Hi, our group studies how gliding mammals steer with their whole body, and we want to test it in free flight. We need a flying squirrel inspired drone: powered, with four moving limbs, a moving tail and a skin wing between them. It can't have fins, flaps or rudders, or the results tell us nothing. We'd build four a year for our own experiments. Cost matters moderately, so think of a middle-priced research tool. We'll repair them ourselves.

Ready to fly it should weigh under 900 g and fit within 800 x 800 mm seen from above. Every limb must move on its own, at least 25° up and down, and the tail at least 30°. A limb should cross that range in half a second. We need each driven joint's angle logged in flight, within 2°. Full static thrust should be 14 N in total. It must stand short turns at 2 g.

It has to carry what we already own: a 14.8 V, 850 mAh pack (23 x 33 x 72 mm, 105 g, XT60 plug), a cased flight controller (39 x 36 x 13 mm) and a microcontroller board (61 x 18 mm). We swap packs in the field without tools. We launch by hand, in a hall or outdoors in calm dry weather, and land on grass without wheels. A landing may cost a cheap spare, but not the frame. If the radio link drops, thrust must stop. Processes and suppliers are up to you.

# The design

## What the air and the limbs ask

I size at the brief's limit of 900 g. A 2 g turn needs 0.9 × 9.81 × 2 = 17.7 N of lift, or 8.8 N a side. With a 700 mm span, that acts about 175 mm from the centreline. With the shoulder's pivot at 55 mm, the limbs of one side must resist 8.8 × 0.12 = 1.06 N m between them.

With one forelimb 30° up and the hindlimb behind it 30° down, their tips stand 310 mm apart in height. The gap between the forelimb's back and the hindlimb's tip grows from 361 to about 467 mm, so the skin must stretch by some 30%.

## Main choices

| Question | Chosen | Rejected, and why |
|---|---|---|
| Thrust and yaw | Two propellers on a fixed boom ahead of the nose, 189 mm each side | One in the nose leaves no difference in thrust to yaw with, and a rudder is ruled out. Motors at the same place on the forelimbs put 7 N × 134 mm = 0.94 N m across shoulder bearings 10 mm apart, 94 N on each, and their leads cross a joint |
| Limb drive | Small servos with gears | The same servos direct give 0.44 + 0.44 = 0.88 N m a side at stall, below 1.06 |
| Wing shape | Three free ribs a side, drawn along by the skin | Driven ribs need six more 20 g servos. Fixed ribs block the twist |
| Skin | 0.03 mm natural rubber film | Woven cloth doesn't stretch 30% |

One motor at full thrust and the other stopped give 7 × 0.189 = 1.3 N m of yaw. The propellers turn opposite ways, so their torques cancel at equal thrust.

## One kind of servo for five joints

All five joints use the same serial-bus servo: 0.44 N m peak, 0.15 N m rated, with a 12-bit encoder.

| Joint | Teeth | Peak, N m | Rated, N m | Speed, no load |
|---|---|---|---|---|
| Forelimb | 12:45 | 1.65 | 0.56 | 178°/s |
| Hindlimb | 17:34 | 0.88 | 0.30 | 334°/s |
| Tail | 19:45 | 1.04 | 0.36 | 282°/s |

Fore and hindlimb together give 2.53 N m peak against 1.06, but only 0.86 N m rated. A 2 g turn is therefore a short event, as the brief allows.

The forelimb pivots outside the side plate. One printed bracket holds both servo and pivot, so the 28.5 mm gear centres don't depend on glued plates. The hindlimbs sweep back 16°. A shallow bevel pair takes up that angle, so both servos can lie straight, side by side, on one clamp. Stays from the tail servo's clamp support the hind forks against the skin's pull.

At stall the forelimb's spar carries 1.65 N m / 280 mm = 5.9 N at its end. At the wheel's socket, 250 mm inboard, a 4 mm square tube with 0.5 mm wall sees 5.9 × 250 / 7.3 mm³ = 202 MPa. That rules out laminate tube and calls for 7075-T6, which yields near 500 MPa.

## Fuselage and boom

Two side plates and the cross plates lock together on a 10 mm square spine. The inside is 92 mm wide: the flight controller sits in the middle of the deck, the microcontroller on one side and a cable hole on the other. The battery stands on the spine behind them.

The boom is an 8 mm square tube. Braces at 45° meet it in collars 56 mm out, which cuts the free length to each motor from 176 to 127 mm. Bending at the collar is 7 × 127 / 35 mm³ = 25 MPa; phenolic laminate breaks at roughly 100.

## Making four a year

Four craft don't pay for moulds, so nearly everything is cut, printed or bought.

| Pieces | Material | Process, and what it asks |
|---|---|---|
| Fuselage and tail plates | Phenolic laminate, 1 mm | Routed; drilled relief where square parts enter |
| Spine, boom, braces, rib edge tubes | Phenolic laminate tube | Sawn; the spine is drilled for one bolt |
| Limb spars, rib rods and stubs, tail shaft | Aluminium 7075-T6 | Sawn; rods and shaft ground to 2.97 mm for the bearings |
| Gears, brackets, limb bodies, rib fittings, boom fittings | PA12 | Nylon powder printing; hollow parts need openings for powder, bearing seats are reamed |
| Spacers, pinion shafts | Aluminium 7075-T6 | Turned; shafts ground, flats milled |
| Covers | PET sheet | Cut; nose, hatch and belly formed to the profile |
| Rib cores, pads | Foam, rubber | Cut |
| Skin, six pieces a side | Natural rubber film | Cut flat on backing paper, with glue laps |
| Power board | FR4 | Etched and assembled |

Servos with metal hubs, 2206 motors, three-blade 127 mm propellers, 30 A speed controllers, the receiver, sixteen 683 and two 684 bearings, plugs and screws are bought.

## Wiring

Servos and motors all sit on fixed structure, so no cable crosses a moving joint. The power board fuses each branch and makes 6 V for the servos and 5 V for the logic; that circuit isn't in the model yet, only the bare board. The servo bus returns the joint angles. The flight controller cuts both motors when the radio link is lost, while the servos stay alive for the glide.

## Assembly and service

1. Thread the bulkheads and servos on the spine and lay the deck on it, with the power board hung below; then lift in the rib rods with their frames from below.
2. Add the rear bulkhead, hind forks and tail drive, then the other electronics.
3. Close with the side plates. Pin in the limb wheels and fit the tail.
4. Glue in spars, limb bodies and ribs; fit the covers.
5. Slide on the boom, then clamp and bolt it.
6. Lay the skin from the tail forward, so that each film laps the one behind. Propellers go on last.

The pack comes out through a taped hatch: unplug it and undo the strap. With the nose cover peeled back, the boom slides off after two clamp screws, one bolt, two power plugs and the throttle leads. The limb pins sit in through holes and can be driven out, but the skin must first be cut free from the limb.

## Check against the brief

| Target | Verdict |
|---|---|
| No fins, flaps or rudders | Met: limbs, tail and the difference in thrust steer it |
| Under 900 g | Met on paper: budget 689 g. A tally of the pieces in these materials comes nearer 775 g; weigh the first craft |
| 800 × 800 mm | Met: about 703 across the skin, 695 from propeller shaft to tail |
| Limbs 25°, tail 30° each way | Met as travel: limbs 30° (forelimbs 35° up), tail 35° |
| Range in 0.5 s | To be tested under load; the slowest, a forelimb, needs 50 / 178 = 0.28 s unloaded |
| Angles within 2° | To be tested; gear play is worst at the hindlimb, 0.26 / 15.3 rad = 1.0°, and flex adds to it. Logging still needs a program on the microcontroller |
| 14 N thrust | To be tested on a stand |
| Short 2 g turns | To be tested; peak torque covers the air's load, rated torque doesn't. First add the skin's pull and find how long the servos bear both |
| Pack and boards carried, pack swapped without tools | Met: pack and plug reach 48 mm above the spine's axis, the hatch over the plug at least 51; the boards take 39 + 18 of 92 mm; tape, strap and plug open by hand |
| Hand launch, landing on grass | To be tested. The propellers reach up to 40 mm below the belly and, with the limbs level, will strike first. They are the spare to stock; the boom feels the blow. Work out whether it survives; if not, raise the motors or fit folding propellers |
| Thrust stops on lost link | To be tested |
| Middle cost | Not costed; price the parts before release |

Weak spots that remain:

- **Extreme twist can't be held.** With a forelimb at +35° and the hindlimb at −30°, I estimate that the skin asks 0.72 and 0.74 N m of them. That is below peak but above rated, so only for short moves. It leaves the hindlimb 0.88 − 0.74 = 0.14 N m for the air, which asks 0.53 N m a side at 1 g. Work out its share; if that is more, the hindlimb needs a larger reduction.
- **Pitch isn't naturally stable.** The centre of gravity is estimated at 160 mm behind the nose and a rigid wing's neutral point at 117 mm. The craft depends on its flight controller. Calculate before the first flight whether limbs and tail can catch it; if not, the balance must move forward by over 43 mm.
- **Full power is brief.** At the 33 A peak, 0.85 Ah lasts about 1.5 minutes.
- **Limb repairs cost skin.** A new film has to be glued on afterwards.

design.py (build123d, millimetres) builds the pieces and their assembly, and ends with product, the parts list, where each made piece names the folder of its shop programs. Its other words: bodies: what moves as one, the first standing still; joins: how the copies of a body hold; joints: a tree, each at 0 in the pose drawn; stops: copies that meet at the end of a range; couples: gears, screws, belts and cables; cables: drawn only; order: each copy with the way it comes from, and how far; show: about six seconds of the product at work; slings: cloth or cord fast to two bodies; yearly: how many are made in a year; spec: the ratings, loads, sizes and flows of such a product; drives: what moves each axis; balances: it walks, flies, swims or balances. Part 1 of 3:

FILE: design.py
"""Squirrel-inspired morphing drone: two tractor propellers, four limbs and a tail on servos, six free ribs, one elastic skin.

x runs along the span (+x is the craft's left), y aft from the nose, z up from the spine's axis.
"""
import functools
import math

from build123d import *


# ---------------------------------------------------------------- pose and travel
SPINE_HEIGHT = 73.4
FORE_POSE, HIND_POSE, RIB_POSES = 10, 3.5, (8.5, 7.5, 6)  # degrees above level
PROP_POSES = {1: 103, -1: 27}
LIMB_SWING, TAIL_SWING = 30, 35  # each way from level
FORE_TRIM = 5  # the forelimbs rise this much further when the wing twists
RIB_FALL, RIB_RISE = 30, 35  # the ribs' stops lie beyond where the limbs draw them
SIDES = {1: "left", -1: "right"}
HALF_SPAN = 350

# ---------------------------------------------------------------- stock and fits
PLATE = 1
SPINE, SPINE_WALL = 10, 0.5
BOOM, BOOM_WALL = 8, 0.5
SPAR, SPAR_WALL = 4, 0.5
STUB, EDGE_TUBE, TUBE_WALL = 3, 2, 0.5
ROD, ROD_BORE = 2.97, 2.1  # ground to slide into a 3 mm bearing for gluing
GLUE, SOCKET, ON_SHAFT = 0.15, 0.3, 0.25  # room for glue, across: in a routed plate, in a print, in a printed hub
RELIEF = 1.6  # drilled in the inside corners of routed plates
TAB, MORTISE = 6, 1.15
COVER, TAIL_SHEET, FOAM = 0.15, 0.075, 2
FILM = 0.03
PIN, FORE_PIN_L, HIND_PIN_L = 3, 24, 28  # in through holes, so that a drift frees each limb
BEARING_D, BEARING_W, RING_D = 7, 3, 4.5  # bearing 683, and what bears on its inner ring
SHAFT_BEARING_D, SHAFT_BEARING_W = 9, 4  # bearing 684
SEAT_PRESS, PIN_PRESS = 0.07, 0.03  # 1 % strain in reamed nylon
LEAD_IN, WIDE_LEAD_IN, END_PLAY = 0.3, 0.6, 0.15
PIN_HOLE, SPACER_BORE, ROD_HOLE, DRIFT_HOLE, SPINE_HOLE = PIN - PIN_PRESS, PIN + 0.1, PIN + 0.1, PIN + 0.9, SPINE + 0.6
M2_CLEAR, M2_HEAD_CLEAR, M3_CLEAR, PILOT = 2.3, 4.3, 3.3, 1.7

# ---------------------------------------------------------------- fuselage
HALF_WIDTH = 47
INNER = HALF_WIDTH - PLATE
TAIL_Y = 400
# The aerofoil's corners and their radii, from the top of the tail end round the nose.
PROFILE = [(TAIL_Y, 21), (235, 50), (105, 57), (32, 42.6), (0, 14), (0, -12), (30, -29), (110, -34), (TAIL_Y, -22)]
PROFILE_RADII = [900, 260, 70, 14, 10, 100, 800]
SPINE_FROM, SPINE_TO = -76, 396
SERVO_WALL_Y, DECK_WALL_Y, BAY_WALL_Y, REAR_WALL_Y = 51, 76, 144, 344  # front faces of the bulkheads
BULKHEAD_TABS = {SERVO_WALL_Y: (-19, 16), DECK_WALL_Y: (-21,), BAY_WALL_Y: (-19, 38), REAR_WALL_Y: (-14, 18)}
SERVO_WALL_TOP, DECK_WALL_TOP = 22, 9
DECK_FROM, DECK_TO, DECK_TABS = DECK_WALL_Y + PLATE, 136, (92, 124)
DECK_TOP = SPINE / 2 + PLATE
NOSE_PLATE_Z = (-7, 9)
WIRE_HOLE, WIRE_HOLE_X, WIRE_HOLE_Z = 8, 16, 1.5
GROMMET_BORE, GROMMET_D, GROMMET_FLANGE, GROMMET_SLOT = 7, 8.8, 11, 6  # oval, to let an XT30 plug through
BAY_GROMMET = (30, 24)
RIM_WIDTH, RIM_DEPTH, RIM_FROM = 3, 3, 5
KEEL = 7  # the side plate's lower rail, which the tail's load bends
HATCH_FROM, HATCH_TO, DECKING_TO, BELLY_FROM, BELLY_TO = 145, 300, 394, 62, 385
TAPE_WIDTH, TAPE_THICK = 18, 0.1
HINGE_LUG = 8

# ---------------------------------------------------------------- servo: 23.2 x 12.1 case, lugs at 28 centres, 25-tooth spline
SERVO_L, SERVO_W, SERVO_H, SERVO_OFFSET = 23.2, 12.1, 28.5, 5.6
LUG_SPAN, LUG_PITCH, LUG_THICK, LUG_DROP = 32, 28, 1.6, 6
SPLINE_D, SPLINE_ROOT, SPLINE_TEETH, SPLINE_L = 4.95, 4.5, 25, 3.5
SERVO_ROOM, POST = 0.5, 5.5
HUB_HEX, HUB_GAP, HUB_WEB = 7, 0.5, 1.5  # a metal hub on each spline drives the print by its hexagon
LUG_SCREW, LUG_SCREW_L, LUG_PAD = 2.2, 7, 4.6
SERVO_PEAK, SERVO_RATED, SERVO_SPEED = 0.44, 0.15, 667  # N m, N m, degrees a second

# ---------------------------------------------------------------- gears: 20 degree involute
PRESSURE_ANGLE = 20
PINION_THINNING, WHEEL_THINNING = 0.04, 0.22  # the backlash comes off the stronger tooth
WHEEL_FACE, WHEEL_WEB, SIDE_GAP = 8.5, 2, 0.6  # tooth roots stay under 29 MPa with the servo stalled
FORE_MODULE, FORE_PINION, FORE_WHEEL, FORE_SHIFT, FORE_MESH = 1, 12, 45, 0.3, 28
HIND_MODULE, HIND_PINION, HIND_WHEEL, HIND_SWEEP = 0.9, 17, 34, 16
TAIL_MODULE, TAIL_PINION, TAIL_WHEEL, TAIL_MESH = 0.9, 19, 45, 25.5

# ---------------------------------------------------------------- forelimb; lengths along a limb or rib count from its pivot
FORE_X, FORE_Y = 55, 64
FORE_ROOT, FORE_TIP = 20, HALF_SPAN - FORE_X
FORE_ROOT_ROW, FORE_TIP_ROW = (6, -6, 23, -21), (54, -3, 9, -11)  # station and height of the leading edge; top, bottom
FORE_BACK, FORE_LAP, FORE_WALL, FORE_TIP_SLANT = 89, 6, 0.8, 35
FORE_RIBS, FORE_BOSS, FORE_BOSS_L = (32, 150, 264), 8, 2  # each boss funnels the spar in, and the first seats on the wheel
FORE_SPAR = (11, 280)
FORE_SOCKET, FORE_SOCKET_TO = 8.5, 30
FORE_SECTOR = range(16, 38)
FORE_PINION_FACE, FORE_PINION_COLLAR = 11, 1.8  # the collar hoops the hub's socket
FORE_HUB_D, FORE_HUB_L = 11, 13  # spreads the bearings against the skin's pull
CHEEK_R, CHEEK_FROM, CHEEK_FOOT = 7, 39, 12
FRAME_SIZE = (SERVO_W + 3, LUG_SPAN + 3.5)
GUARD_R, GUARD_WALL, GUARD_ARC = 24.6, 1.2, (232, 76)  # keeps the skin off the teeth as the limb rises

# ---------------------------------------------------------------- hindlimb
HIND_SERVO_X, HIND_SERVO_Y, HIND_PINION_Y, HIND_PINION_FACE = 14.5, 327.5, 356, 9
SHAFT_D, SHAFT_FLAT, SHAFT_FROM, SHAFT_FLAT_L = 3.98, 0.5, 335, 8
COUPLER_D, COUPLER_NECK = 15, 9
HIND_HUB_D, HIND_HUB_L = 11, 15  # spreads the bearings against the skin's pull
HIND_ROOT, HIND_TIP, HIND_ROOT_DEPTH, HIND_TIP_DEPTH, HIND_THICK = 42, 326, 36, 7.6, 6
HIND_WALL, HIND_RIDGE = 0.8, 0.6
HIND_NODES = (42, 68, 100, 124, 154, 181, 215, 240, 266)
HIND_SPAR = (5, HIND_TIP)
FORK_CHEEK, FORK_LEG = 4.5, 8
SLEEVE = 12.4  # outside of a printed sleeve on the spine
STAY_THICK, STAY_END, STAY_WAIST, STAY_TAPER, STAY_LAP = 2.2, 10, 4, 8, 14  # from the spine to each fork's rear cheek

# ---------------------------------------------------------------- ribs
RIB_X, RIB_Z, RIB_YS = 30, -8, (165, 237, 315)
RIB_TIP = HALF_SPAN - RIB_X
DEEP_RIB, SHALLOW_RIB = ((-12, 32), (-4, 24)), ((-12, 25), (-5, 18))  # heights of the two edge tubes at root and tip
RIB_KINDS = (DEEP_RIB, DEEP_RIB, SHALLOW_RIB)
EYE_D, EYE_W, EYE_NECK, EYE_NECK_TO = 12, 8, 6, 13
STUB_SPAN = (5.5, 48)
CONNECTOR_NECK, CONNECTOR_FROM, CONNECTOR_TO, CONNECTOR_THICK, CONNECTOR_POCKET = 39, 45, 57, 4, 50
EDGE_TUBE_FROM, EDGE_TUBE_L, CAP_L, CAP_THICK = 48, 271.5, 4, 3.8
FOAM_BITE = 0.2  # the tubes bed into the foam's edges
GUIDE_THICK, GUIDE_W, GUIDE_END, GUIDE_SLOT, GUIDE_SPIGOT = 3, 13, 1.6, 3.6, 6
RIB_SPACER_L, RIB_FLANGE_D, RIB_FLANGE_L, TOOL_NOSE = 4, 7, 0.8, 0.2  # sets each bearing behind its frame
RIB_FRAME_Z, RIB_FRAME_GAP, RIB_FRAME_RAIL, RIB_FRAME_TAB = (-21, -2), 22, 8, 10

# ---------------------------------------------------------------- tail
TAIL_L, TAIL_HALF, TAIL_ROOT, TAIL_ROOT_HALF, TAIL_END_R = 190, INNER - 0.5, 10, 18, STUB / 2
TAIL_WALLS = (TAIL_ROOT + 2, 70, 130)
TAIL_SERVO_X, TAIL_PINION_FACE, TAIL_WHEEL_FACE, TAIL_WHEEL_X = -6, 8, 7.5, -10.5
TAIL_SECTOR = range(19, 33)
TAIL_TENON, TAIL_HOLE_D, TAIL_HOLES = 16, 17, (-30, 10, 31)
TONGUE_THICK, TONGUE_END = 2.5, 8  # the wheel's tenon runs on to the middle plate
BUSH_D, BUSH_L, BUSH_FLANGE = 5.2, 6, 9
HOUSING_D, HOUSING_FLANGE, HOUSING_L, HOUSING_SPIGOT = 10, 15, 4, 7

# ---------------------------------------------------------------- boom and propulsion
BOOM_L, BOOM_Y, BOOM_Z = 380, -65, -10
JOINT_HALF, JOINT_BOTTOM, JOINT_TOP, JOINT_LUG, JOINT_DEPTH, JOINT_SLIT = 13, -19, 15, 6.5, 17, 1.5
JOINT_SCREW_Z, JOINT_SCREW_PITCH, NUT_POCKET, HEAD_POCKET = 11.5, 9, 1.6, 1.5
CLAMP_BORE = (SPINE + 0.05, SPINE + 0.2)
COLLAR_X, COLLAR_W, COLLAR_DEPTH, COLLAR_TOP, COLLAR_BOTTOM = 56, 12, 15, -0.5, -17
SPINE_COLLAR_Y, SPINE_COLLAR_L, SPINE_COLLAR_HALF, SPINE_COLLAR_HIGH = -10.5, 13, 10, 14
BRACE_Z, BRACE_FOOT, BRACE_SOCKET = -3.5, (7, -14), 9.5
MOTOR_X, MOTOR_Y = 189, -75
MOUNT_D, MOUNT_L, MOUNT_FLANGE, MOUNT_RIB = 22.5, 17, 3, 4.8
MOTOR_D, MOTOR_L, MOTOR_BASE, MOTOR_PCD, MOTOR_SHAFT = 27.5, 16, 3.5, 16, 5  # 2206 outrunner: 16 x 16 mount, four M3 16 across corners; M5 shaft
CLIP_D, CLIP_L = 6, 1.5  # the shaft's end and its clip turn behind the motor's base
CLIP_RECESS_D, CLIP_GAP = 8, 0.7
PROP_D, PROP_HUB_D, PROP_HUB_L = 127, 13, 7
BLADE = [(4.5, 7, 36, 2.6, 0), (12, 9.5, 40, 2, 0), (22, 14, 36, 1.4, 0.5), (35, 15, 27, 1.1, 0.5), (48, 13, 20, 0.9, -0.5),
         (58, 9, 17, 0.8, -2), (PROP_D / 2 - 0.3, 3.5, 15, 0.6, -3.5)]  # radius, chord, pitch angle, thickness, sweep
ESC_SIZE, ESC_X, TIE_X = (27, 13, 5), 57, 67
WRAPS = {1: 106, -1: -149}  # tape that holds the phase wires

# ---------------------------------------------------------------- electrics
CONTROLLER_SIZE, CONTROLLER_Y, PAD = (39, 36, 13), 104, 2
MCU_SIZE, MCU_X, MCU_Y = (18, 61, 1.6), -31, 108.5
RECEIVER_SIZE, RECEIVER_Y = (14, 26, 4), 35
BATTERY_SIZE, BATTERY_Y, TRAY_SIZE = (23, 72, 33), 184, (25, 76)
STRAP_W, STRAP_THICK, BATTERY_PAD = 16, 0.8, 1
HARNESS_TIES, HARNESS_Z = (228, 272), -6.6  # the servo leads lie under the spine
PLUG_SIZE, PLUG_PITCH, PLUG_MATE = (15.5, 8, 16), 7.2, 7  # XT60
BOOM_PLUG_SIZE, BOOM_PLUG_PITCH, BOOM_PLUG_MATE = (10.2, 5.2, 13), 5, 6  # XT30
BOOM_PLUG_Y, BOOM_PLUG_Z, BOOM_PLUG_TIE = 37, -0.5, 32
VOLTS = 14.8
BOARD_SIZE, BOARD_CORNER, BOARD_THICK, BOARD_Y, BOARD_HOLES, STANDOFF_L = (64, 54), 2, 1.2, 105, (30, 46), 14
POWER_PADS_X, POWER_PAD_PITCH, POWER_ROWS = -27.5, 7.2, {"left motor": -15, "battery": 0, "right motor": 15}  # on the board
SERVO_PORT_X, SERVO_PORTS = 27.5, {"left forelimb": -20, "right forelimb": -10, "right hindlimb": 0, "left hindlimb": 10, "tail": 20}
LOGIC_PORTS = {"controller": (0, -22.5), "bus": (0, 22.5)}

# ---------------------------------------------------------------- skin
SKIN_KNEE = 145  # the lower skin leaves the limbs here for the belly's edge
SKIN_LAP = 5  # glued width on side plate, limb and tail; at a seam each film reaches this far past the rib
SKIN_LIFT, SHOULDER_LIFT = 0.03, 0.25  # from a member to the middle of the film on it
SKIN_TRIM, NARROW_TRIM = 0.005, 0.02  # share of a crease left off at a corner, where the laps are notched
NOTCH = 0.6
SHOULDER_STEPS = (0.08, 0.17, 0.28, 0.42, 0.58, 0.78, 1)


def sin(a):
    return math.sin(math.radians(a))


def cos(a):
    return math.cos(math.radians(a))


def tan(a):
    return math.tan(math.radians(a))


def polar(r, a):
    return r * cos(a), r * sin(a)


def between(a, b, f):
    return a + (b - a) * f


# ---------------------------------------------------------------- places that follow from the sizes
FORE_CENTRES = FORE_MODULE * (FORE_PINION + FORE_WHEEL) / 2
FORE_SERVO_X, FORE_SERVO_Z = FORE_X - FORE_CENTRES * cos(FORE_MESH), -FORE_CENTRES * sin(FORE_MESH)
FORE_SERVO_Y = SERVO_WALL_Y + LUG_DROP
HIND_PINION_R, HIND_WHEEL_R = HIND_MODULE * HIND_PINION / 2, HIND_MODULE * HIND_WHEEL / 2
HIND_X, HIND_Y = HIND_SERVO_X + HIND_PINION_R + HIND_WHEEL_R * cos(HIND_SWEEP), HIND_PINION_Y + HIND_WHEEL_R * sin(HIND_SWEEP)
PINION_CONE = math.degrees(math.atan2(sin(HIND_SWEEP), HIND_WHEEL / HIND_PINION + cos(HIND_SWEEP)))
TAIL_CENTRES = TAIL_MODULE * (TAIL_PINION + TAIL_WHEEL) / 2
TAIL_SERVO_Y, TAIL_SERVO_Z = TAIL_Y - TAIL_CENTRES * cos(TAIL_MESH), -TAIL_CENTRES * sin(TAIL_MESH)
LUG_HOLES = (SERVO_OFFSET - LUG_PITCH / 2, SERVO_OFFSET + LUG_PITCH / 2)
SEAT_D = BEARING_D - SEAT_PRESS
MOTOR_HOLES = [polar(MOTOR_PCD / 2, a) for a in (45, -45, 135, -135)]  # the outer pair, then the pair beside the boom
SHOULDER_BAY = DECK_WALL_Y - SERVO_WALL_Y - PLATE
CHEEK_THICK = (SHOULDER_BAY - FORE_HUB_L) / 2 - SIDE_GAP
CHEEK_GAP = SHOULDER_BAY / 2 - CHEEK_THICK
FRAME_Z = FORE_SERVO_Z + SERVO_OFFSET
HUB_L = SPLINE_L - HUB_GAP + HUB_WEB
COUPLER_L = SHAFT_FROM + SHAFT_FLAT_L - HIND_SERVO_Y - HUB_GAP
RIB_FRAME_YS = [y - BEARING_W / 2 - RIB_SPACER_L - PLATE for y in RIB_YS]
BATTERY_Z = DECK_TOP + BATTERY_PAD
BATTERY_TOP, BUMPER = BATTERY_Z + BATTERY_SIZE[2], BATTERY_Y - BATTERY_SIZE[1] / 2 - BAY_WALL_Y - PLATE
REAR_FACE = REAR_WALL_Y + PLATE
SHAFT_L = HIND_PINION_Y + HIND_PINION_FACE / 2 - SHAFT_FROM
SHAFT_FLATS = (0, SHAFT_FLAT_L), (REAR_FACE + SHAFT_BEARING_W - SHAFT_FROM, SHAFT_L)  # for the coupler and the pinion
ROD_FROM = BAY_WALL_Y - PLATE
ROD_L = REAR_FACE + PLATE - ROD_FROM
TAIL_SHAFT_L = 2 * (HALF_WIDTH + HOUSING_L)
TAIL_END = TAIL_L - TAIL_END_R
TAIL_SLOPE = math.degrees(math.atan2(TAIL_ROOT_HALF - TAIL_END_R, TAIL_END - TAIL_ROOT))
TAIL_COVER_L = (TAIL_END - TAIL_ROOT) / cos(TAIL_SLOPE)
BRACE_WAY = Vector(COLLAR_X - BRACE_FOOT[0], BOOM_Y + 2 - BRACE_FOOT[1], 0).normalized()
BRACE_L = 74
SPINE_BOLT = SPINE_COLLAR_Y - SPINE_FROM
BOARD_Z = SPINE / 2 - STANDOFF_L
BOARD_POSTS = [(i * BOARD_HOLES[0] / 2, j * BOARD_HOLES[1] / 2) for i in (-1, 1) for j in (-1, 1)]
LOW = (Align.CENTER, Align.CENTER, Align.MIN)
CUT = Mode.SUBTRACT
ENDS = (1, -1)


# ================================================================ shared sketches
@functools.cache
def profile():
    """The fuselage's aerofoil, station along X and height along Y."""
    with BuildSketch() as s:
        with BuildLine():
            FilletPolyline(*PROFILE, radius=PROFILE_RADII)
            Line(PROFILE[-1], PROFILE[0])
        make_face()
    return s.sketch


@functools.cache
def depth(y):
    """Bottom and top of the fuselage at a station."""
    plumb = Axis((min(y, TAIL_Y - 0.001), 0, 0), (0, 1, 0))
    heights = [p.Y for e in profile().edges() for p in e.find_intersection_points(plumb)]
    return min(heights), max(heights)


def box_sketch(x0, x1, y0, y1, radius=0):
    with BuildSketch() as s:
        with Locations(((x0 + x1) / 2, (y0 + y1) / 2)):
            Rectangle(abs(x1 - x0), abs(y1 - y0))
        if radius:
            fillet(s.vertices(), radius)
    return s.sketch


def window(corners, radius):
    with BuildSketch() as s:
        Polygon(*corners, align=None)
        fillet(s.vertices(), radius)
    return s.sketch


def relieved(x, y, width, height):
    """A routed opening that takes a square-cornered part."""
    with BuildSketch() as s:
        with Locations((x, y)):
            Rectangle(width, height)
            with GridLocations(width, height, 2, 2):
                Circle(RELIEF / 2)
    return s.sketch


def tabbed(half, low, high, tabs, tab=TAB):
    """A cross plate with tabs on both edges for the side plates' mortises."""
    with BuildSketch() as s:
        add(box_sketch(-half, half, low, high))
        with Locations(*[(0, z) for z in tabs]):
            Rectangle(2 * (half + PLATE), tab)
            with GridLocations(2 * half, tab, 2, 2):
                Circle(RELIEF / 2, mode=CUT)
    return s.sketch


def spline_sketch():
    """The servo's 25-tooth output spline."""
    with BuildSketch() as s:
        Polygon(*[polar((SPLINE_ROOT if k % 2 else SPLINE_D) / 2, 180 * k / SPLINE_TEETH) for k in range(2 * SPLINE_TEETH)], align=None)
    return s.sketch


def oval(height):
    """A grommet's outline."""
    with BuildSketch() as s:
        SlotCenterToCenter(GROMMET_SLOT, height)
    return s.sketch


def socket(mouth, length, width, sides=4, lead=LEAD_IN, through=False):
    """A square, hexagonal or round (no sides) socket with its lead-in, to cut; it runs along the mouth's +Z."""
    with BuildSketch() as bore:
        if sides:
            RegularPolygon(width / 2, sides, major_radius=False, rotation=45 * (sides == 4))
        else:
            Circle(width / 2)
    with BuildPart() as p:
        extrude(bore.sketch, length)
        extrude(Pos(0, 0, lead) * bore.sketch, -lead, taper=-45)
        if through:
            extrude(Pos(0, 0, length - lead) * bore.sketch, lead, taper=-45)
    return mouth * p.part


def facing(origin, z_dir, x_dir=(0, 0, 1)):
    return Plane(origin, x_dir=x_dir, z_dir=z_dir)


def hub_socket():
    return socket(Plane.XY, HUB_L, HUB_HEX + GLUE, 6)


def d_bore(room):
    with BuildSketch() as s:
        Circle((SHAFT_D + room) / 2)
        add(box_sketch((SHAFT_D + room) / 2 - SHAFT_FLAT, SHAFT_D, -SHAFT_D, SHAFT_D), mode=CUT)
    return s.sketch


def gear(module, teeth, shift=0.0, sector=None, closed_by=()):
    """Involute teeth, the first on +X. A sector has only the teeth listed and is closed through the points given."""
    pitch = module * teeth / 2
    base, tip, root = pitch * cos(PRESSURE_ANGLE), pitch + module * (1 + shift), pitch - module * (1.25 - shift)
    thick = module * (math.pi / 2 + 2 * shift * tan(PRESSURE_ANGLE)) - (PINION_THINNING if teeth <= TAIL_PINION else WHEEL_THINNING)

    def half(r):
        roll = math.acos(min(base / r, 1))
        return math.degrees(thick / 2 / pitch + tan(PRESSURE_ANGLE) - math.radians(PRESSURE_ANGLE) - math.tan(roll) + roll)

    foot, step, numbers = max(base, root), 360 / teeth, list(sector or range(teeth))
    flank = (foot, between(foot, tip, 0.4), tip)
    with BuildSketch() as s:
        with BuildLine():
            for k in numbers:
                for way in (-1, 1):
                    ThreePointArc(*[polar(r, k * step + way * half(r)) for r in flank])
                    if root < base:
                        Line(polar(root, k * step + way * half(foot)), polar(foot, k * step + way * half(foot)))
                Line(polar(tip, k * step - half(tip)), polar(tip, k * step + half(tip)))
                if not sector or k != numbers[-1]:
                    Line(polar(root, k * step + half(foot)), polar(root, (k + 1) * step - half(foot)))
            if sector:
                Polyline(polar(root, numbers[-1] * step + half(foot)), *closed_by, polar(root, numbers[0] * step - half(foot)))
        make_face()
    return s.sketch


def bevel_faces(module, teeth, cone, face):
    """Small and large end of a bevel gear whose apex lies toward -Z; the module holds at mid-face."""
    apex = module * teeth / 2 / tan(cone)
    return [Pos(0, 0, z) * gear(module * (apex + z) / apex, teeth).face() for z in (-face / 2, face / 2)]


def twin_seat(width):
    """Half section of two bearing seats with a shoulder between them, to revolve about Z."""
    r, end, stop = SEAT_D / 2, width / 2, width / 2 - BEARING_W
    side = [(r - 0.6, stop), (r, stop), (r, end - LEAD_IN), (r + LEAD_IN, end), (0, end)]
    with BuildSketch(Plane.XZ) as s:
        Polygon(*[(u, -v) for u, v in side[::-1]], *side, align=None)
    return s.sketch


def square_tube(side, wall, length):
    with BuildPart() as p:
        with BuildSketch():
            Rectangle(side, side)
            Rectangle(side - 2 * wall, side - 2 * wall, mode=CUT)
        extrude(amount=length)
    return p.part


def round_tube(d, wall, length):
    with BuildPart() as p:
        with BuildSketch():
            Circle(d / 2)
            if wall:
                Circle(d / 2 - wall, mode=CUT)
        extrude(amount=length)
    return p.part


def rod(wall, length):
    with BuildPart() as p:
        add(round_tube(ROD, wall, length))
        chamfer(p.edges().filter_by(GeomType.CIRCLE).group_by(SortBy.RADIUS)[-1], LEAD_IN)
    return p.part


def slab(width, length, thick):
    with BuildPart() as p:
        Box(width, length, thick, align=LOW)
    return p.part


# ================================================================ fuselage
def make_side_plate():
    with BuildPart() as p:
        with BuildSketch() as s:
            add(profile())
            with Locations((TAIL_Y, 0)):
                Circle(HINGE_LUG)
            fillet([v for v in s.vertices() if abs(v.X - TAIL_Y) < 0.01 and abs(v.Y) < HINGE_LUG + 1], 2)
            with Locations((TAIL_Y, 0)):
                Circle((HOUSING_SPIGOT + SOCKET) / 2, mode=CUT)
        extrude(amount=PLATE)
        with BuildSketch() as fore:  # the forelimb's wheel, cheeks and guard pass through here
            add(box_sketch(SERVO_WALL_Y + 0.5, DECK_FROM - 0.5, -CHEEK_R - 0.5, CHEEK_R + 0.5))
            add(box_sketch(FORE_Y - WHEEL_FACE / 2 - 1, FORE_Y + WHEEL_FACE / 2 + 1, 0, GUARD_R))
            add(box_sketch(FORE_Y - CHEEK_GAP - GUARD_WALL - 0.4, FORE_Y + CHEEK_GAP + GUARD_WALL + 0.4, -GUARD_R - 1, 0))
            fillet(fore.vertices(), 1)
        extrude(amount=PLATE, mode=CUT)
        with BuildSketch() as hind:  # and the hindlimb's wheel and hub here
            with Locations((HIND_Y + (INNER + PLATE / 2 - HIND_X) * tan(HIND_SWEEP), 0)):
                Rectangle(WHEEL_FACE + 2, 2 * (HIND_WHEEL_R + 2))
                Rectangle(HIND_HUB_L + 2, HIND_HUB_D + 1)
            fillet(hind.vertices(), 1)
        extrude(amount=PLATE, mode=CUT)
        with BuildSketch():
            with Locations(*[(y, RIB_Z) for y in RIB_YS]):
                add(guide_spigot(GLUE))
            for y, heights in BULKHEAD_TABS.items():
                with Locations(*[(y + PLATE / 2, z) for z in heights]):
                    SlotCenterToCenter(TAB, MORTISE, rotation=90)
            with Locations(*[(y + PLATE / 2, sum(RIB_FRAME_Z) / 2) for y in RIB_FRAME_YS]):
                SlotCenterToCenter(RIB_FRAME_TAB, MORTISE, rotation=90)
            with Locations(*[(y, DECK_TOP - PLATE / 2) for y in DECK_TABS]):
                SlotCenterToCenter(TAB, MORTISE)
        extrude(amount=PLATE, mode=CUT)
        with BuildSketch():  # lightening windows, under the skin
            add(window([(12, -8), (32, -20), (47, -23), (47, 34), (28, 26), (12, 12)], 4))
            add(window([(55, 29), (81, 29), (81, 10), (140, 10), (140, 46), (90, 44), (55, 38)], 3))
            add(box_sketch(81, 140, -26.5, 1.5, 4))
            for front, back in zip(RIB_YS, (*RIB_FRAME_YS[1:], REAR_WALL_Y)):
                add(box_sketch(front + 7.5, back - 3, depth(back)[0] + KEEL, 8, 3))
            for front, back in ((149, 231), (235, 310), (314, 340)):
                add(window([(front, 12), (back, 12), (back, depth(back)[1] - 9), (front, depth(front)[1] - 9)], 3))
            add(box_sketch(HIND_Y + 18, TAIL_Y - 11, -15, 14, 3))
        extrude(amount=PLATE, mode=CUT)
    return p.part


def bulkhead_blank(y, top=None):
    ends = depth(y), depth(y + PLATE)
    with BuildSketch() as s:
        add(tabbed(INNER, max(e[0] for e in ends), top or min(e[1] for e in ends), BULKHEAD_TABS[y]))
        add(relieved(0, 0, SPINE + GLUE, SPINE + GLUE), mode=CUT)
    return s.sketch


def make_nose_plate():
    with BuildPart() as p:
        with BuildSketch():
            add(box_sketch(-INNER, INNER, *NOSE_PLATE_Z, 1))
            add(relieved(0, 0, SPINE + GLUE, SPINE + GLUE), mode=CUT)
            with Locations(*[(s * WIRE_HOLE_X, WIRE_HOLE_Z) for s in SIDES]):
                add(oval(GROMMET_D + SOCKET), mode=CUT)
        extrude(amount=PLATE)
    return p.part


def make_wire_grommet():
    """Keeps the power leads off a plate's edge."""
    with BuildPart() as p:
        extrude(oval(GROMMET_FLANGE), 1.5)
        extrude(oval(GROMMET_D), -PLATE)
        extrude(oval(GROMMET_BORE), 1.5, both=True, mode=CUT)
        fillet(p.faces().sort_by(Axis.Z)[-1].inner_wires()[0].edges(), 1)
    return p.part


def make_servo_bulkhead():
    with BuildPart() as p:
        with BuildSketch():
            add(bulkhead_blank(SERVO_WALL_Y, SERVO_WALL_TOP))
            for s in SIDES:
                add(relieved(s * FORE_SERVO_X, FRAME_Z, SERVO_W + SERVO_ROOM, SERVO_L + SERVO_ROOM), mode=CUT)
                with Locations((s * FORE_SERVO_X, FRAME_Z)):
                    SlotCenterToCenter(LUG_PITCH, LUG_PAD + GLUE, rotation=90, mode=CUT)  # locates the shoulder bracket by its pads
                add(box_sketch(s * 8.5, s * 19.5, -24, 16, 3), mode=CUT)  # cable way
        extrude(amount=PLATE)
    return p.part


def make_deck_bulkhead():
    with BuildPart() as p:
        with BuildSketch():
            add(bulkhead_blank(DECK_WALL_Y, DECK_WALL_TOP))
            for s in SIDES:
                add(box_sketch(s * 8.5, s * 37, -27, 2, 3), mode=CUT)  # cable way
        extrude(amount=PLATE)
    return p.part


def make_bay_bulkhead():
    with BuildPart() as p:
        with BuildSketch():
            add(bulkhead_blank(BAY_WALL_Y))
            add(box_sketch(-41, -15, 6, 50, 3), mode=CUT)  # for a USB plug; the battery's bumper has a closed wall behind it
            add(box_sketch(15, 41, 34, 50, 3), mode=CUT)
            with Locations(BAY_GROMMET):
                add(oval(GROMMET_D + SOCKET), mode=CUT)
            for s in SIDES:
                add(window([(s * x, z) for x, z in ((8.5, -27), (40, -27), (40, -14), (24, -14), (24, 1.5), (8.5, 1.5))][::s], 3), mode=CUT)  # cable way
            with Locations(*[(s * RIB_X, RIB_Z) for s in SIDES]):
                Circle(ROD_HOLE / 2, mode=CUT)
        extrude(amount=PLATE)
    return p.part


def make_rear_bulkhead():
    with BuildPart() as p:
        with BuildSketch():
            add(bulkhead_blank(REAR_WALL_Y))
            add(box_sketch(-38, 38, 11, 25, 4), mode=CUT)
            add(box_sketch(-24, 24, -20, -10, 3), mode=CUT)  # cable way
            for s in SIDES:
                with Locations((s * RIB_X, RIB_Z)):
                    Circle(ROD_HOLE / 2, mode=CUT)
                with Locations((s * (HIND_X + (HIND_Y - REAR_WALL_Y - PLATE / 2) * tan(HIND_SWEEP)), 0)):
                    Circle(DRIFT_HOLE / 2, mode=CUT)  # reaches the hindlimb's pin
                with Locations((s * HIND_SERVO_X, 0)):
                    Circle(SHAFT_BEARING_D / 2 - 0.75, mode=CUT)
        extrude(amount=PLATE)
    return p.part


def make_rib_frame():
    """Carries both rib rods just ahead of a pair of ribs, and passes under spine, leads and servos."""
    low, high = RIB_FRAME_Z
    with BuildPart() as p:
        with BuildSketch():
            add(tabbed(INNER, low, high, ((low + high) / 2,), RIB_FRAME_TAB))
            add(box_sketch(-RIB_FRAME_GAP, RIB_FRAME_GAP, low + RIB_FRAME_RAIL, -low, 4), mode=CUT)
            with Locations(*[(side * RIB_X, RIB_Z) for side in SIDES]):
                Circle(ROD_HOLE / 2, mode=CUT)
        extrude(amount=PLATE)
    return p.part


def make_deck():
    with BuildPart() as p:
        with BuildSketch():
            add(tabbed(INNER, DECK_FROM, DECK_TO, DECK_TABS))
            with Locations((31, 105)):
                SlotOverall(34, 18, rotation=90, mode=CUT)  # cable hole
            for x0, x1 in ((-42, -36), (-26, -20), (-13, -7), (7, 13)):
                add(box_sketch(x0, x1, 88, 122, 2.5), mode=CUT)
            with Locations(*[(x, BOARD_Y + y) for x, y in BOARD_POSTS]):
                Circle(M2_CLEAR / 2, mode=CUT)
        extrude(amount=PLATE)
    return p.part


def make_battery_tray():
    with BuildPart() as p:
        with BuildSketch():
            RectangleRounded(*TRAY_SIZE, 3)
            with GridLocations(15, 46, 2, 2):
                SlotOverall(22, 5, rotation=90, mode=CUT)
        extrude(amount=PLATE)
    return p.part


def make_battery_pad():
    """Grips the pack under its strap."""
    return slab(BATTERY_SIZE[0] - 2, BATTERY_SIZE[1] - 6, BATTERY_PAD)


def make_battery_bumper():
    """Spreads the pack's whole end over the bay bulkhead in a hard landing."""
    return slab(BATTERY_SIZE[0] + 2, BATTERY_SIZE[2], BUMPER)


def make_nose_rim():
    """Widens the side plate's edge, for the nose cover's glue."""
    with BuildPart() as p:
        with BuildSketch():
            add(profile())
            add(offset(profile(), -RIM_DEPTH, mode=Mode.PRIVATE), mode=CUT)
            add(box_sketch(RIM_FROM, DECK_TO, NOSE_PLATE_Z[1] + 6, 2 * PROFILE[2][1]), mode=Mode.INTERSECT)
        extrude(amount=RIM_WIDTH)
    return p.part


def make_spine():
    with BuildPart() as p:
        add(square_tube(SPINE, SPINE_WALL, SPINE_TO - SPINE_FROM))
        with Locations(facing((0, SPINE / 2, SPINE_BOLT), (0, 1, 0))):
            Hole(M2_CLEAR / 2)  # for the spine collar's bolt
    return p.part


def cover_path(name):
    """Corners and radii of a cover's inner face: a stretch of the aerofoil."""
    top, bottom = (lambda y: (y, depth(y)[1])), (lambda y: (y, depth(y)[0]))
    return {"nose": ([top(HATCH_FROM), *PROFILE[2:7], bottom(BELLY_FROM)], PROFILE_RADII[1:6]),
            "hatch": ([top(HATCH_TO), PROFILE[1], top(HATCH_FROM + 0.3)], PROFILE_RADII[:1]),
            "belly": ([bottom(BELLY_FROM + 0.1), PROFILE[7], bottom(BELLY_TO)], PROFILE_RADII[6:])}[name]


def cover_section(name):
    corners, radii = cover_path(name)
    with BuildSketch(Plane.YZ) as s:
        with BuildLine():
            FilletPolyline(*corners, radius=radii)
            offset(amount=COVER, side=Side.RIGHT)
        make_face()
    return s.sketch


def make_nose_cover():
    with BuildPart() as p:
        extrude(cover_section("nose"), HALF_WIDTH, both=True)
        with BuildSketch(Plane.XZ):
            Rectangle(SPINE_HOLE, SPINE_HOLE)
            with Locations(*[(s * WIRE_HOLE_X, WIRE_HOLE_Z) for s in SIDES]):
                add(oval(WIRE_HOLE))
        extrude(amount=1, both=True, mode=CUT)
    return p.part


def make_hatch():
    with BuildPart() as p:
        extrude(cover_section("hatch"), HALF_WIDTH, both=True)
    return p.part


def make_belly_cover():
    with BuildPart() as p:
        extrude(cover_section("belly"), HALF_WIDTH, both=True)
    return p.part


def make_rear_cover():
    return slab(2 * HALF_WIDTH, DECKING_TO - HATCH_TO, COVER)


# ================================================================ forelimbs
def fore_curve(r, upper, inset=0.0):
    """Control points of the forelimb's upper or lower curve, from the leading edge to the crest."""
    nose, droop, top, bottom = (between(a, b, (r - FORE_ROOT) / (FORE_TIP - FORE_ROOT)) for a, b in zip(FORE_ROOT_ROW, FORE_TIP_ROW))
    nose, crest = nose - FORE_Y + inset, FORE_BACK - FORE_LAP - FORE_Y
    high, rise, run = (top - inset, 0.5, 0.45) if upper else (bottom + inset, 0.9, 0.25)
    return [(nose, droop), (nose, between(droop, high, rise)), (between(nose, crest, run), high), (crest, high)]


def fore_section(r, inset=0.0):
    top, bottom, back = fore_curve(r, True, inset), fore_curve(r, False, inset), FORE_BACK - FORE_Y - inset
    with BuildSketch(Plane.YZ.offset(r)) as s:
        with BuildLine():
            Bezier(*top)
            Polyline(top[-1], (back, top[-1][1] - 0.6), (back, bottom[-1][1] + 0.6), bottom[-1])
            Bezier(*bottom[::-1])
        make_face()
    return s.sketch


def fore_tip_plane(inset=0.0):
    return Plane((FORE_TIP - inset / cos(FORE_TIP_SLANT), 0, FORE_TIP_ROW[3] + 2), z_dir=(cos(FORE_TIP_SLANT), 0, sin(FORE_TIP_SLANT)))


@functools.cache
def make_left_forelimb():
    """The wing's leading edge: a thin shell with three ribs on the spar."""
    with BuildPart() as room:
        loft([fore_section(r, FORE_WALL) for r in (FORE_ROOT - 1, FORE_TIP - FORE_WALL)], ruled=True)
        split(bisect_by=fore_tip_plane(FORE_WALL), keep=Keep.BOTTOM)
        with Locations(*[(r, 0, 0) for r in FORE_RIBS]):
            Box(FORE_WALL, 200, 100, mode=CUT)
        with Locations(*[(r - FORE_BOSS_L / 2, 0, 0) for r in FORE_RIBS]):
            Box(FORE_BOSS_L, FORE_BOSS, FORE_BOSS, mode=CUT)
    with BuildPart() as p:
        loft([fore_section(r) for r in (FORE_ROOT, FORE_TIP)], ruled=True)
        split(bisect_by=fore_tip_plane(), keep=Keep.BOTTOM)
        add(room.part, mode=CUT)
        for r in FORE_RIBS:
            add(socket(Plane.YZ.offset(r - FORE_BOSS_L), FORE_BOSS_L + FORE_WALL, SPAR + SOCKET, lead=1), mode=CUT)
        with BuildSketch(Plane.XZ.offset(FORE_Y - FORE_BACK - 1)):  # windows in the back wall let the powder out
            for a, b in ((35, 147), (153, 261), (267, 277)):
                add(window([(r, fore_curve(r, upper, 3)[-1][1]) for r, upper in ((a, False), (b, False), (b, True), (a, True))], 3))
        extrude(amount=FORE_WALL + 1.2, mode=CUT)
    return p.part


def make_right_forelimb():
    with BuildPart() as p:
        add(mirror(make_left_forelimb(), Plane.XZ, mode=Mode.PRIVATE))
    return p.part


def make_forelimb_spar():
    return square_tube(SPAR, SPAR_WALL, FORE_SPAR[1] - FORE_SPAR[0])


def make_forelimb_wheel():
    neck = FORE_SOCKET / 2
    with BuildPart() as p:
        extrude(gear(FORE_MODULE, FORE_WHEEL, -FORE_SHIFT, FORE_SECTOR, [(13, -neck), (13, neck), (4, 9)]), WHEEL_FACE / 2, both=True)
        with BuildSketch(Plane.XY.offset(WHEEL_WEB / 2), Plane.XY.offset(-WHEEL_FACE / 2)):  # recesses leave a web
            SlotArc(CenterArc((0, 0), 12, 150, 130, mode=Mode.PRIVATE), 12)
        extrude(amount=(WHEEL_FACE - WHEEL_WEB) / 2, mode=CUT)
        Cylinder(FORE_HUB_D / 2, FORE_HUB_L)
        with BuildSketch(Plane.YZ.offset(FORE_SPAR[0])):
            RectangleRounded(FORE_SOCKET, FORE_SOCKET, 1)
        extrude(amount=FORE_SOCKET_TO - FORE_SPAR[0])
        add(socket(facing((FORE_SOCKET_TO, 0, 0), (-1, 0, 0)), FORE_SOCKET_TO - FORE_SPAR[0], SPAR + SOCKET, lead=WIDE_LEAD_IN), mode=CUT)
        revolve(twin_seat(FORE_HUB_L), Axis.Z, mode=CUT)
    return p.part


def servo_pinion(module, teeth, shift, face, collar=0):
    """Is glued on the servo's metal hub, whose corners lie under teeth; the hub's screw comes out through the bore."""
    with BuildPart() as p:
        extrude(gear(module, teeth, shift), face)
        if collar:
            Cylinder(module * (teeth / 2 + 1 + shift) + 0.1, collar, align=LOW)
        add(hub_socket(), mode=CUT)
        Hole(M2_HEAD_CLEAR / 2)
    return p.part


def make_forelimb_pinion():
    return servo_pinion(FORE_MODULE, FORE_PINION, FORE_SHIFT, FORE_PINION_FACE, FORE_PINION_COLLAR)


def station(y):
    """Across the fuselage, seen from the nose."""
    return Plane.XZ.offset(-y)


@functools.cache
def make_left_shoulder_bracket():
    """Servo frame, both cheeks and the wheel's guard in one print, so that the gears' centres are fixed in it.

    It fills the bay between two bulkheads; its pads come through the front one and take the lug screws, and its eyes stand outside the side plate.
    """
    front, rim = FORE_Y - SHOULDER_BAY / 2, CenterArc((FORE_X, 0), GUARD_R, *GUARD_ARC)
    with BuildPart() as p:
        with BuildSketch(station(FORE_Y)):
            SlotArc(rim, GUARD_WALL)
        extrude(amount=CHEEK_GAP + GUARD_WALL, both=True)
        fillet([edge for end in (0, -1) for edge in p.edges().group_by(Axis.Y)[end]], 0.5)
        with BuildSketch(station(FORE_Y - CHEEK_GAP), station(FORE_Y + CHEEK_GAP + GUARD_WALL)):
            with BuildLine():
                add(rim)
                Polyline(rim @ 1, (FORE_X, 0), rim @ 0)
            make_face()
        extrude(amount=GUARD_WALL)
        with BuildSketch(station(front), station(FORE_Y + CHEEK_GAP)):
            with Locations((FORE_X, 0)):
                Circle(CHEEK_R)
            add(box_sketch(CHEEK_FROM, FORE_X, -CHEEK_R, CHEEK_R))
            add(box_sketch(CHEEK_FROM, INNER, -CHEEK_FOOT, CHEEK_FOOT))
        extrude(amount=-CHEEK_THICK)
        with BuildSketch(station(front)):
            with Locations((FORE_SERVO_X, FRAME_Z)):
                RectangleRounded(*FRAME_SIZE, 4)
            add(box_sketch(FORE_SERVO_X, INNER, FRAME_Z - FRAME_SIZE[1] / 2, FRAME_Z + FRAME_SIZE[1] / 2))
        extrude(amount=-CHEEK_THICK)
        with BuildSketch(station(front)):
            with Locations((FORE_SERVO_X, FRAME_Z)):
                SlotCenterToCenter(LUG_PITCH, LUG_PAD, rotation=90)
        extrude(amount=PLATE)
        with BuildSketch(station(SERVO_WALL_Y)):
            with Locations((FORE_SERVO_X, FRAME_Z)):
                Rectangle(SERVO_W + SERVO_ROOM, SERVO_L + SERVO_ROOM)
        extrude(amount=-PLATE - CHEEK_THICK, mode=CUT)
        for z in LUG_HOLES:
            add(socket(facing((FORE_SERVO_X, SERVO_WALL_Y, FORE_SERVO_Z + z), (0, 1, 0)), PLATE + CHEEK_THICK, PILOT, 0), mode=CUT)
        with Locations(*[facing((FORE_X, FORE_Y + end * CHEEK_GAP, 0), (0, -end, 0)) for end in ENDS]):
            Cylinder(RING_D / 2, SIDE_GAP - END_PLAY, align=LOW)
        add(socket(facing((FORE_X, front, 0), (0, 1, 0)), SHOULDER_BAY, PIN_HOLE, 0, through=True), mode=CUT)
    return p.part


def make_right_shoulder_bracket():
    left = make_left_shoulder_bracket()
    with BuildPart() as p:
        add(mirror(left, Plane.YZ, mode=Mode.PRIVATE))
    return p.part


def make_forelimb_spacer():
    return round_tube(RING_D, (RING_D - SPACER_BORE) / 2, FORE_HUB_L - 2 * BEARING_W)


def make_hindlimb_spacer():
    return round_tube(RING_D, (RING_D - SPACER_BORE) / 2, HIND_HUB_L - 2 * BEARING_W)


# ================================================================ hindlimbs
def hind_half(r):
    """Half the hindlimb's depth, over its ridges."""
    return between(HIND_ROOT_DEPTH, HIND_TIP_DEPTH, (r - HIND_ROOT) / (HIND_TIP - HIND_ROOT)) / 2


def make_hindlimb():
    """A tapered lattice on one thin web; the skin meets on the ridge of each chord."""
    w, chord = HIND_THICK / 2, HIND_RIDGE + HIND_WALL
    nodes = [(r, (hind_half(r) - chord) * (-1) ** k) for k, r in enumerate(HIND_NODES)]
    with BuildPart() as p:
        for r in (HIND_ROOT, HIND_TIP):
            h = hind_half(r)
            with BuildSketch(Plane.YZ.offset(r)):
                Polygon((0, -h), (w, HIND_RIDGE - h), (w, h - HIND_RIDGE), (0, h), (-w, h - HIND_RIDGE), (-w, HIND_RIDGE - h), align=None)
        loft(ruled=True)
        with BuildSketch(Plane.XZ.offset(HIND_WALL - w)):
            a, b = HIND_ROOT + 1.2, HIND_TIP - 12
            Polygon((a, chord - hind_half(a)), (b, chord - hind_half(b)), (b, hind_half(b) - chord), (a, hind_half(a) - chord), align=None)
            Polygon(*[(r, z - 0.6) for r, z in nodes], *[(r, z + 0.6) for r, z in nodes[::-1]], align=None, mode=CUT)
        extrude(amount=HIND_THICK, mode=CUT)
        add(socket(Plane.YZ.offset(HIND_ROOT), HIND_TIP - HIND_ROOT, SPAR + SOCKET), mode=CUT)
    return p.part


def make_hindlimb_spar():
    return square_tube(SPAR, SPAR_WALL, HIND_SPAR[1] - HIND_SPAR[0])


def make_hindlimb_wheel():
    with BuildPart() as p:
        loft(bevel_faces(HIND_MODULE, HIND_WHEEL, HIND_SWEEP - PINION_CONE, WHEEL_FACE), ruled=True)
        extrude(box_sketch(HIND_WHEEL_R - 3, HIND_WHEEL_R + 2, -4.2, 4.2), WHEEL_FACE / 2, both=True)
        with BuildSketch(Plane.XY.offset(WHEEL_WEB / 2), Plane.XY.offset(-WHEEL_FACE / 2)):  # recesses leave a web
            SlotArc(CenterArc((0, 0), 8.6, 55, 250, mode=Mode.PRIVATE), 6.4)
        extrude(amount=(WHEEL_FACE - WHEEL_WEB) / 2, mode=CUT)
        Cylinder(HIND_HUB_D / 2, HIND_HUB_L)
        add(socket(facing((HIND_WHEEL_R + 2, 0, 0), (-1, 0, 0)), HIND_WHEEL_R + 2 - HIND_SPAR[0], SPAR + SOCKET, lead=WIDE_LEAD_IN), mode=CUT)
        revolve(twin_seat(HIND_HUB_L), Axis.Z, mode=CUT)
    return p.part


def make_hindlimb_pinion():
    hub = HIND_PINION_Y - REAR_FACE - SHAFT_BEARING_W
    with BuildPart() as p:
        loft(bevel_faces(HIND_MODULE, HIND_PINION, PINION_CONE, HIND_PINION_FACE), ruled=True)
        Cylinder(2.8, hub, align=LOW)  # the hub bears on the inner ring
        extrude(d_bore(ON_SHAFT), HIND_PINION_FACE, both=True, mode=CUT)
        extrude(Pos(0, 0, hub - LEAD_IN) * d_bore(ON_SHAFT), LEAD_IN, taper=-30, mode=CUT)
    return p.part

def make_coupler():
    """Joins the servo's hub to the pinion's shaft, over the head of the hub's screw."""
    floor = COUPLER_L - SHAFT_FLAT_L
    with BuildPart() as p:
        with BuildSketch(Plane.XZ):
            Polygon((0, 0), (COUPLER_D / 2, 0), (COUPLER_D / 2, HUB_L), (COUPLER_NECK / 2 + 0.8, floor), (COUPLER_NECK / 2, COUPLER_L), (0, COUPLER_L), align=None)
        revolve(axis=Axis.Z)
        add(hub_socket(), mode=CUT)
        Cylinder(M2_HEAD_CLEAR / 2, floor, align=LOW, mode=CUT)
        extrude(Pos(0, 0, floor) * d_bore(ON_SHAFT), SHAFT_FLAT_L, mode=CUT)
        extrude(Pos(0, 0, COUPLER_L - WIDE_LEAD_IN) * d_bore(ON_SHAFT), WIDE_LEAD_IN, taper=-30, mode=CUT)
    return p.part


def make_pinion_shaft():
    with BuildPart() as p:
        Cylinder(SHAFT_D / 2, SHAFT_L, align=LOW)
        chamfer(p.edges().filter_by(GeomType.CIRCLE), LEAD_IN)
        for start, end in SHAFT_FLATS:
            with Locations((SHAFT_D - SHAFT_FLAT, 0, start)):
                Box(SHAFT_D, SHAFT_D, end - start, align=LOW, mode=CUT)
    return p.part


def make_hind_servo_clamp():
    """Hangs both hindlimb servos on the spine; the lugs bear on z = 0, +Z points forward, and the sleeve stops on the rear bulkhead."""
    back = HIND_SERVO_Y - LUG_DROP - REAR_WALL_Y
    with BuildPart() as p:
        with BuildSketch():
            Rectangle(2 * HIND_SERVO_X, SLEEVE)
            with Locations(*[(s * HIND_SERVO_X, SERVO_OFFSET) for s in SIDES]):
                RectangleRounded(SERVO_W + 4.5, LUG_SPAN + 2, 4)
                Rectangle(SERVO_W + SERVO_ROOM, SERVO_L + SERVO_ROOM, mode=CUT)
                with GridLocations(0, LUG_PITCH, 1, 2):
                    Circle(PILOT / 2, mode=CUT)
        extrude(amount=-POST)
        with Locations((0, 0, back)):
            Box(SLEEVE, SLEEVE, -back, align=LOW)
        add(socket(Plane.XY.offset(back), -back, SPINE + SOCKET, through=True), mode=CUT)
    return p.part


HIND_PLANE = Plane((HIND_X, HIND_Y, 0), x_dir=(cos(HIND_SWEEP), sin(HIND_SWEEP), 0), z_dir=(sin(HIND_SWEEP), -cos(HIND_SWEEP), 0))
FORK_GAP = HIND_HUB_L / 2 + SIDE_GAP
FORK_BACK, FORK_FRONT = -FORK_GAP - FORK_CHEEK, (HIND_Y - REAR_FACE) / cos(HIND_SWEEP)  # ends of the pin's hole


@functools.cache
def make_left_hind_fork():
    """Holds the pinion shaft's bearing square to the bulkhead, which shuts it in, and the wheel's pin askew."""
    floor = -HIND_WHEEL_R - 5
    with BuildPart() as p:
        with BuildSketch(HIND_PLANE.offset(FORK_BACK)):
            add(box_sketch(-FORK_LEG / 2, FORK_LEG / 2, floor, 0))
            SlotCenterPoint((6, 0), (12, 0), 10)
        extrude(amount=2 * FORK_FRONT)
        with BuildSketch(HIND_PLANE):
            Circle(HIND_WHEEL_R + 2.2)
            add(box_sketch(0, 30, -15, 15))
        extrude(amount=FORK_GAP, both=True, mode=CUT)
        with BuildSketch(HIND_PLANE.offset(FORK_GAP + FORK_CHEEK)):
            add(box_sketch(-FORK_LEG, FORK_LEG, floor, -5))
        extrude(amount=30, mode=CUT)
        with Locations(HIND_PLANE * Pos(0, 0, HIND_HUB_L / 2 + END_PLAY), HIND_PLANE * Pos(0, 0, -FORK_GAP - END_PLAY)):
            Cylinder(RING_D / 2, SIDE_GAP, align=LOW)
        with BuildSketch(Plane.XZ.offset(-REAR_FACE)):
            add(box_sketch(HIND_SERVO_X, INNER, -5, 5))
        extrude(amount=-2)
        with BuildSketch(Plane.XZ.offset(-REAR_FACE)):
            with Locations((HIND_SERVO_X, 0)):
                Circle(SHAFT_BEARING_D / 2 + 1.5)
        extrude(amount=-SHAFT_BEARING_W - 1)
        split(bisect_by=Plane.XZ.offset(-REAR_FACE), keep=Keep.BOTTOM)
        split(bisect_by=Plane.YZ.offset(INNER), keep=Keep.BOTTOM)
        seat = facing((HIND_SERVO_X, REAR_FACE, 0), (0, 1, 0))
        add(socket(seat, SHAFT_BEARING_W, SHAFT_BEARING_D - SEAT_PRESS, 0), mode=CUT)
        with Locations(seat):
            Cylinder(SHAFT_BEARING_D / 2 - 0.75, SHAFT_BEARING_W + 1, align=LOW, mode=CUT)
        add(socket(HIND_PLANE.offset(FORK_BACK), FORK_FRONT - FORK_BACK + 1, PIN_HOLE, 0), mode=CUT)
    return p.part


def make_right_hind_fork():
    with BuildPart() as p:
        add(mirror(make_left_hind_fork(), Plane.YZ, mode=Mode.PRIVATE))
    return p.part


# ================================================================ ribs
def tube_height(kind, upper, r):
    return between(kind[0][upper], kind[1][upper], (r - EDGE_TUBE_FROM) / (RIB_TIP - EDGE_TUBE_FROM))


def tube_plane(kind, upper):
    """At an edge tube's root end, looking along it."""
    return Plane((EDGE_TUBE_FROM, 0, kind[0][upper]), x_dir=(0, 1, 0), z_dir=(RIB_TIP - EDGE_TUBE_FROM, 0, kind[1][upper] - kind[0][upper]))


def make_rib_eye():
    with BuildPart() as p:
        Cylinder(EYE_D / 2, EYE_W)
        with Locations((EYE_NECK_TO / 2, 0, 0)):
            Box(EYE_NECK_TO, EYE_NECK, EYE_W)
        with Locations((0, 0, EYE_W / 2)):
            CounterBoreHole(SEAT_D / 2 - 0.6, SEAT_D / 2, (EYE_W + BEARING_W) / 2)
            Cone(SEAT_D / 2, SEAT_D / 2 + LEAD_IN, LEAD_IN, align=(Align.CENTER, Align.CENTER, Align.MAX), mode=CUT)
        add(socket(facing((EYE_NECK_TO, 0, 0), (-1, 0, 0)), EYE_NECK_TO - STUB_SPAN[0], STUB + SOCKET, 0, WIDE_LEAD_IN), mode=CUT)
    return p.part


def rib_connector(kind):
    low, high = kind[0]
    with BuildPart() as p:
        with BuildSketch(Plane.YZ.offset(CONNECTOR_FROM)):
            SlotCenterPoint((0, (low + high) / 2), (0, high), CONNECTOR_THICK + 0.2)
        extrude(amount=CONNECTOR_TO - CONNECTOR_FROM)
        with BuildSketch(Plane.YZ.offset(CONNECTOR_NECK)):
            Circle(STUB / 2 + 1.2)
        extrude(amount=CONNECTOR_POCKET - CONNECTOR_NECK)
        add(socket(Plane.YZ.offset(CONNECTOR_NECK), STUB_SPAN[1] - CONNECTOR_NECK, STUB + SOCKET, 0), mode=CUT)
        with BuildSketch(tube_plane(kind, False), tube_plane(kind, True)):
            Circle((EDGE_TUBE + SOCKET) / 2)
        extrude(amount=CONNECTOR_TO, mode=CUT)
        chamfer([wire.edge() for wire in p.faces().sort_by(Axis.X)[-1].inner_wires()], LEAD_IN)
        with BuildSketch(Plane.YZ.offset(CONNECTOR_POCKET)):
            add(box_sketch(-(FOAM + SOCKET) / 2, (FOAM + SOCKET) / 2, low + 2.5, high - 2.5))
        extrude(amount=CONNECTOR_TO, mode=CUT)
    return p.part


def rib_core(kind):
    (low, high), inset, end = kind[0], EDGE_TUBE / 2 - FOAM_BITE, RIB_TIP - CAP_L
    edge = lambda r, upper: (r, tube_height(kind, upper, r) + (-inset if upper else inset))
    with BuildPart() as p:
        with BuildSketch():
            Polygon((CONNECTOR_POCKET, low + 2.6), (CONNECTOR_TO, low + 2.6), edge(CONNECTOR_TO, False), edge(end, False),
                    edge(end, True), edge(CONNECTOR_TO, True), (CONNECTOR_TO, high - 2.6), (CONNECTOR_POCKET, high - 2.6), align=None)
        extrude(amount=FOAM)
    return p.part


def rib_cap(kind):
    with BuildPart() as p:
        with BuildSketch(Plane.YZ.offset(RIB_TIP)):
            add(box_sketch(-CAP_THICK / 2, CAP_THICK / 2, kind[1][0] + 0.2, kind[1][1] - 0.2))
        extrude(amount=-CAP_L)
        with BuildSketch(tube_plane(kind, False), tube_plane(kind, True)):
            Circle((EDGE_TUBE + ON_SHAFT) / 2)
        extrude(amount=RIB_TIP, mode=CUT)
    return p.part


def make_deep_rib_connector():
    return rib_connector(DEEP_RIB)


def make_shallow_rib_connector():
    return rib_connector(SHALLOW_RIB)


def make_deep_rib_core():
    return rib_core(DEEP_RIB)


def make_shallow_rib_core():
    return rib_core(SHALLOW_RIB)


def make_deep_rib_cap():
    return rib_cap(DEEP_RIB)


def make_shallow_rib_cap():
    return rib_cap(SHALLOW_RIB)


def make_rib_tube():
    return round_tube(EDGE_TUBE, TUBE_WALL, EDGE_TUBE_L)


def make_rib_stub():
    return round_tube(STUB, TUBE_WALL, STUB_SPAN[1] - STUB_SPAN[0])


def make_rib_rod():
    return rod((ROD - ROD_BORE) / 2, ROD_L)


def make_rib_spacer():
    """One is glued on the rod each side of a rib's bearing; the front one's flange is glued to the frame, and gives that thin plate a long seat."""
    with BuildPart() as p:
        Cylinder(RIB_FLANGE_D / 2, RIB_FLANGE_L, align=LOW)
        Cylinder(RING_D / 2, RIB_SPACER_L, align=LOW)
        fillet(p.edges().filter_by(GeomType.CIRCLE).group_by(Axis.Z)[1].sort_by(SortBy.RADIUS)[0], TOOL_NOSE)
        Hole(SPACER_BORE / 2)
    return p.part


def guide_reach(z, swing):
    """How far the stub's edge gets from level, z outside the side plate."""
    return (HALF_WIDTH - RIB_X + z) * tan(swing) + STUB / 2 / cos(swing)


def guide_spigot(room=0):
    w, end = (GUIDE_SPIGOT + room) / 2, 1 + room / 2
    return box_sketch(-w, w, -guide_reach(0, RIB_FALL) - end, guide_reach(0, RIB_RISE) + end, 1.5)


def make_rib_guide():
    """The stub runs in its slot, which takes the drag; the slot's sloping ends are the rib's stops. A spigot locates it in the side plate."""
    ends = [(way * guide_reach(z, swing), z) for way, swing, z in ((-1, RIB_FALL, -PLATE), (1, RIB_RISE, -PLATE), (1, RIB_RISE, GUIDE_THICK), (-1, RIB_FALL, GUIDE_THICK))]
    with BuildPart() as p:
        extrude(box_sketch(-GUIDE_W / 2, GUIDE_W / 2, ends[3][0] - GUIDE_END, ends[2][0] + GUIDE_END, 4), GUIDE_THICK)
        chamfer(p.edges().group_by(Axis.Z)[-1], 0.7)
        extrude(guide_spigot(), -PLATE)
        with BuildSketch(Plane.YZ):
            Polygon(*ends, align=None)
        extrude(amount=GUIDE_SLOT / 2, both=True, mode=CUT)
    return p.part


# ================================================================ tail; lengths count aft from its hinge
def tail_half(u):
    return TAIL_ROOT_HALF - (u - TAIL_ROOT) * tan(TAIL_SLOPE)


TAIL_TABS = dict(zip(TAIL_WALLS, (12, 8, 5)))
TAIL_MORTISES = {TAIL_WALLS[0]: (TAIL_WHEEL_FACE, TAIL_TENON), TAIL_WALLS[1]: (TONGUE_THICK, TONGUE_END)}
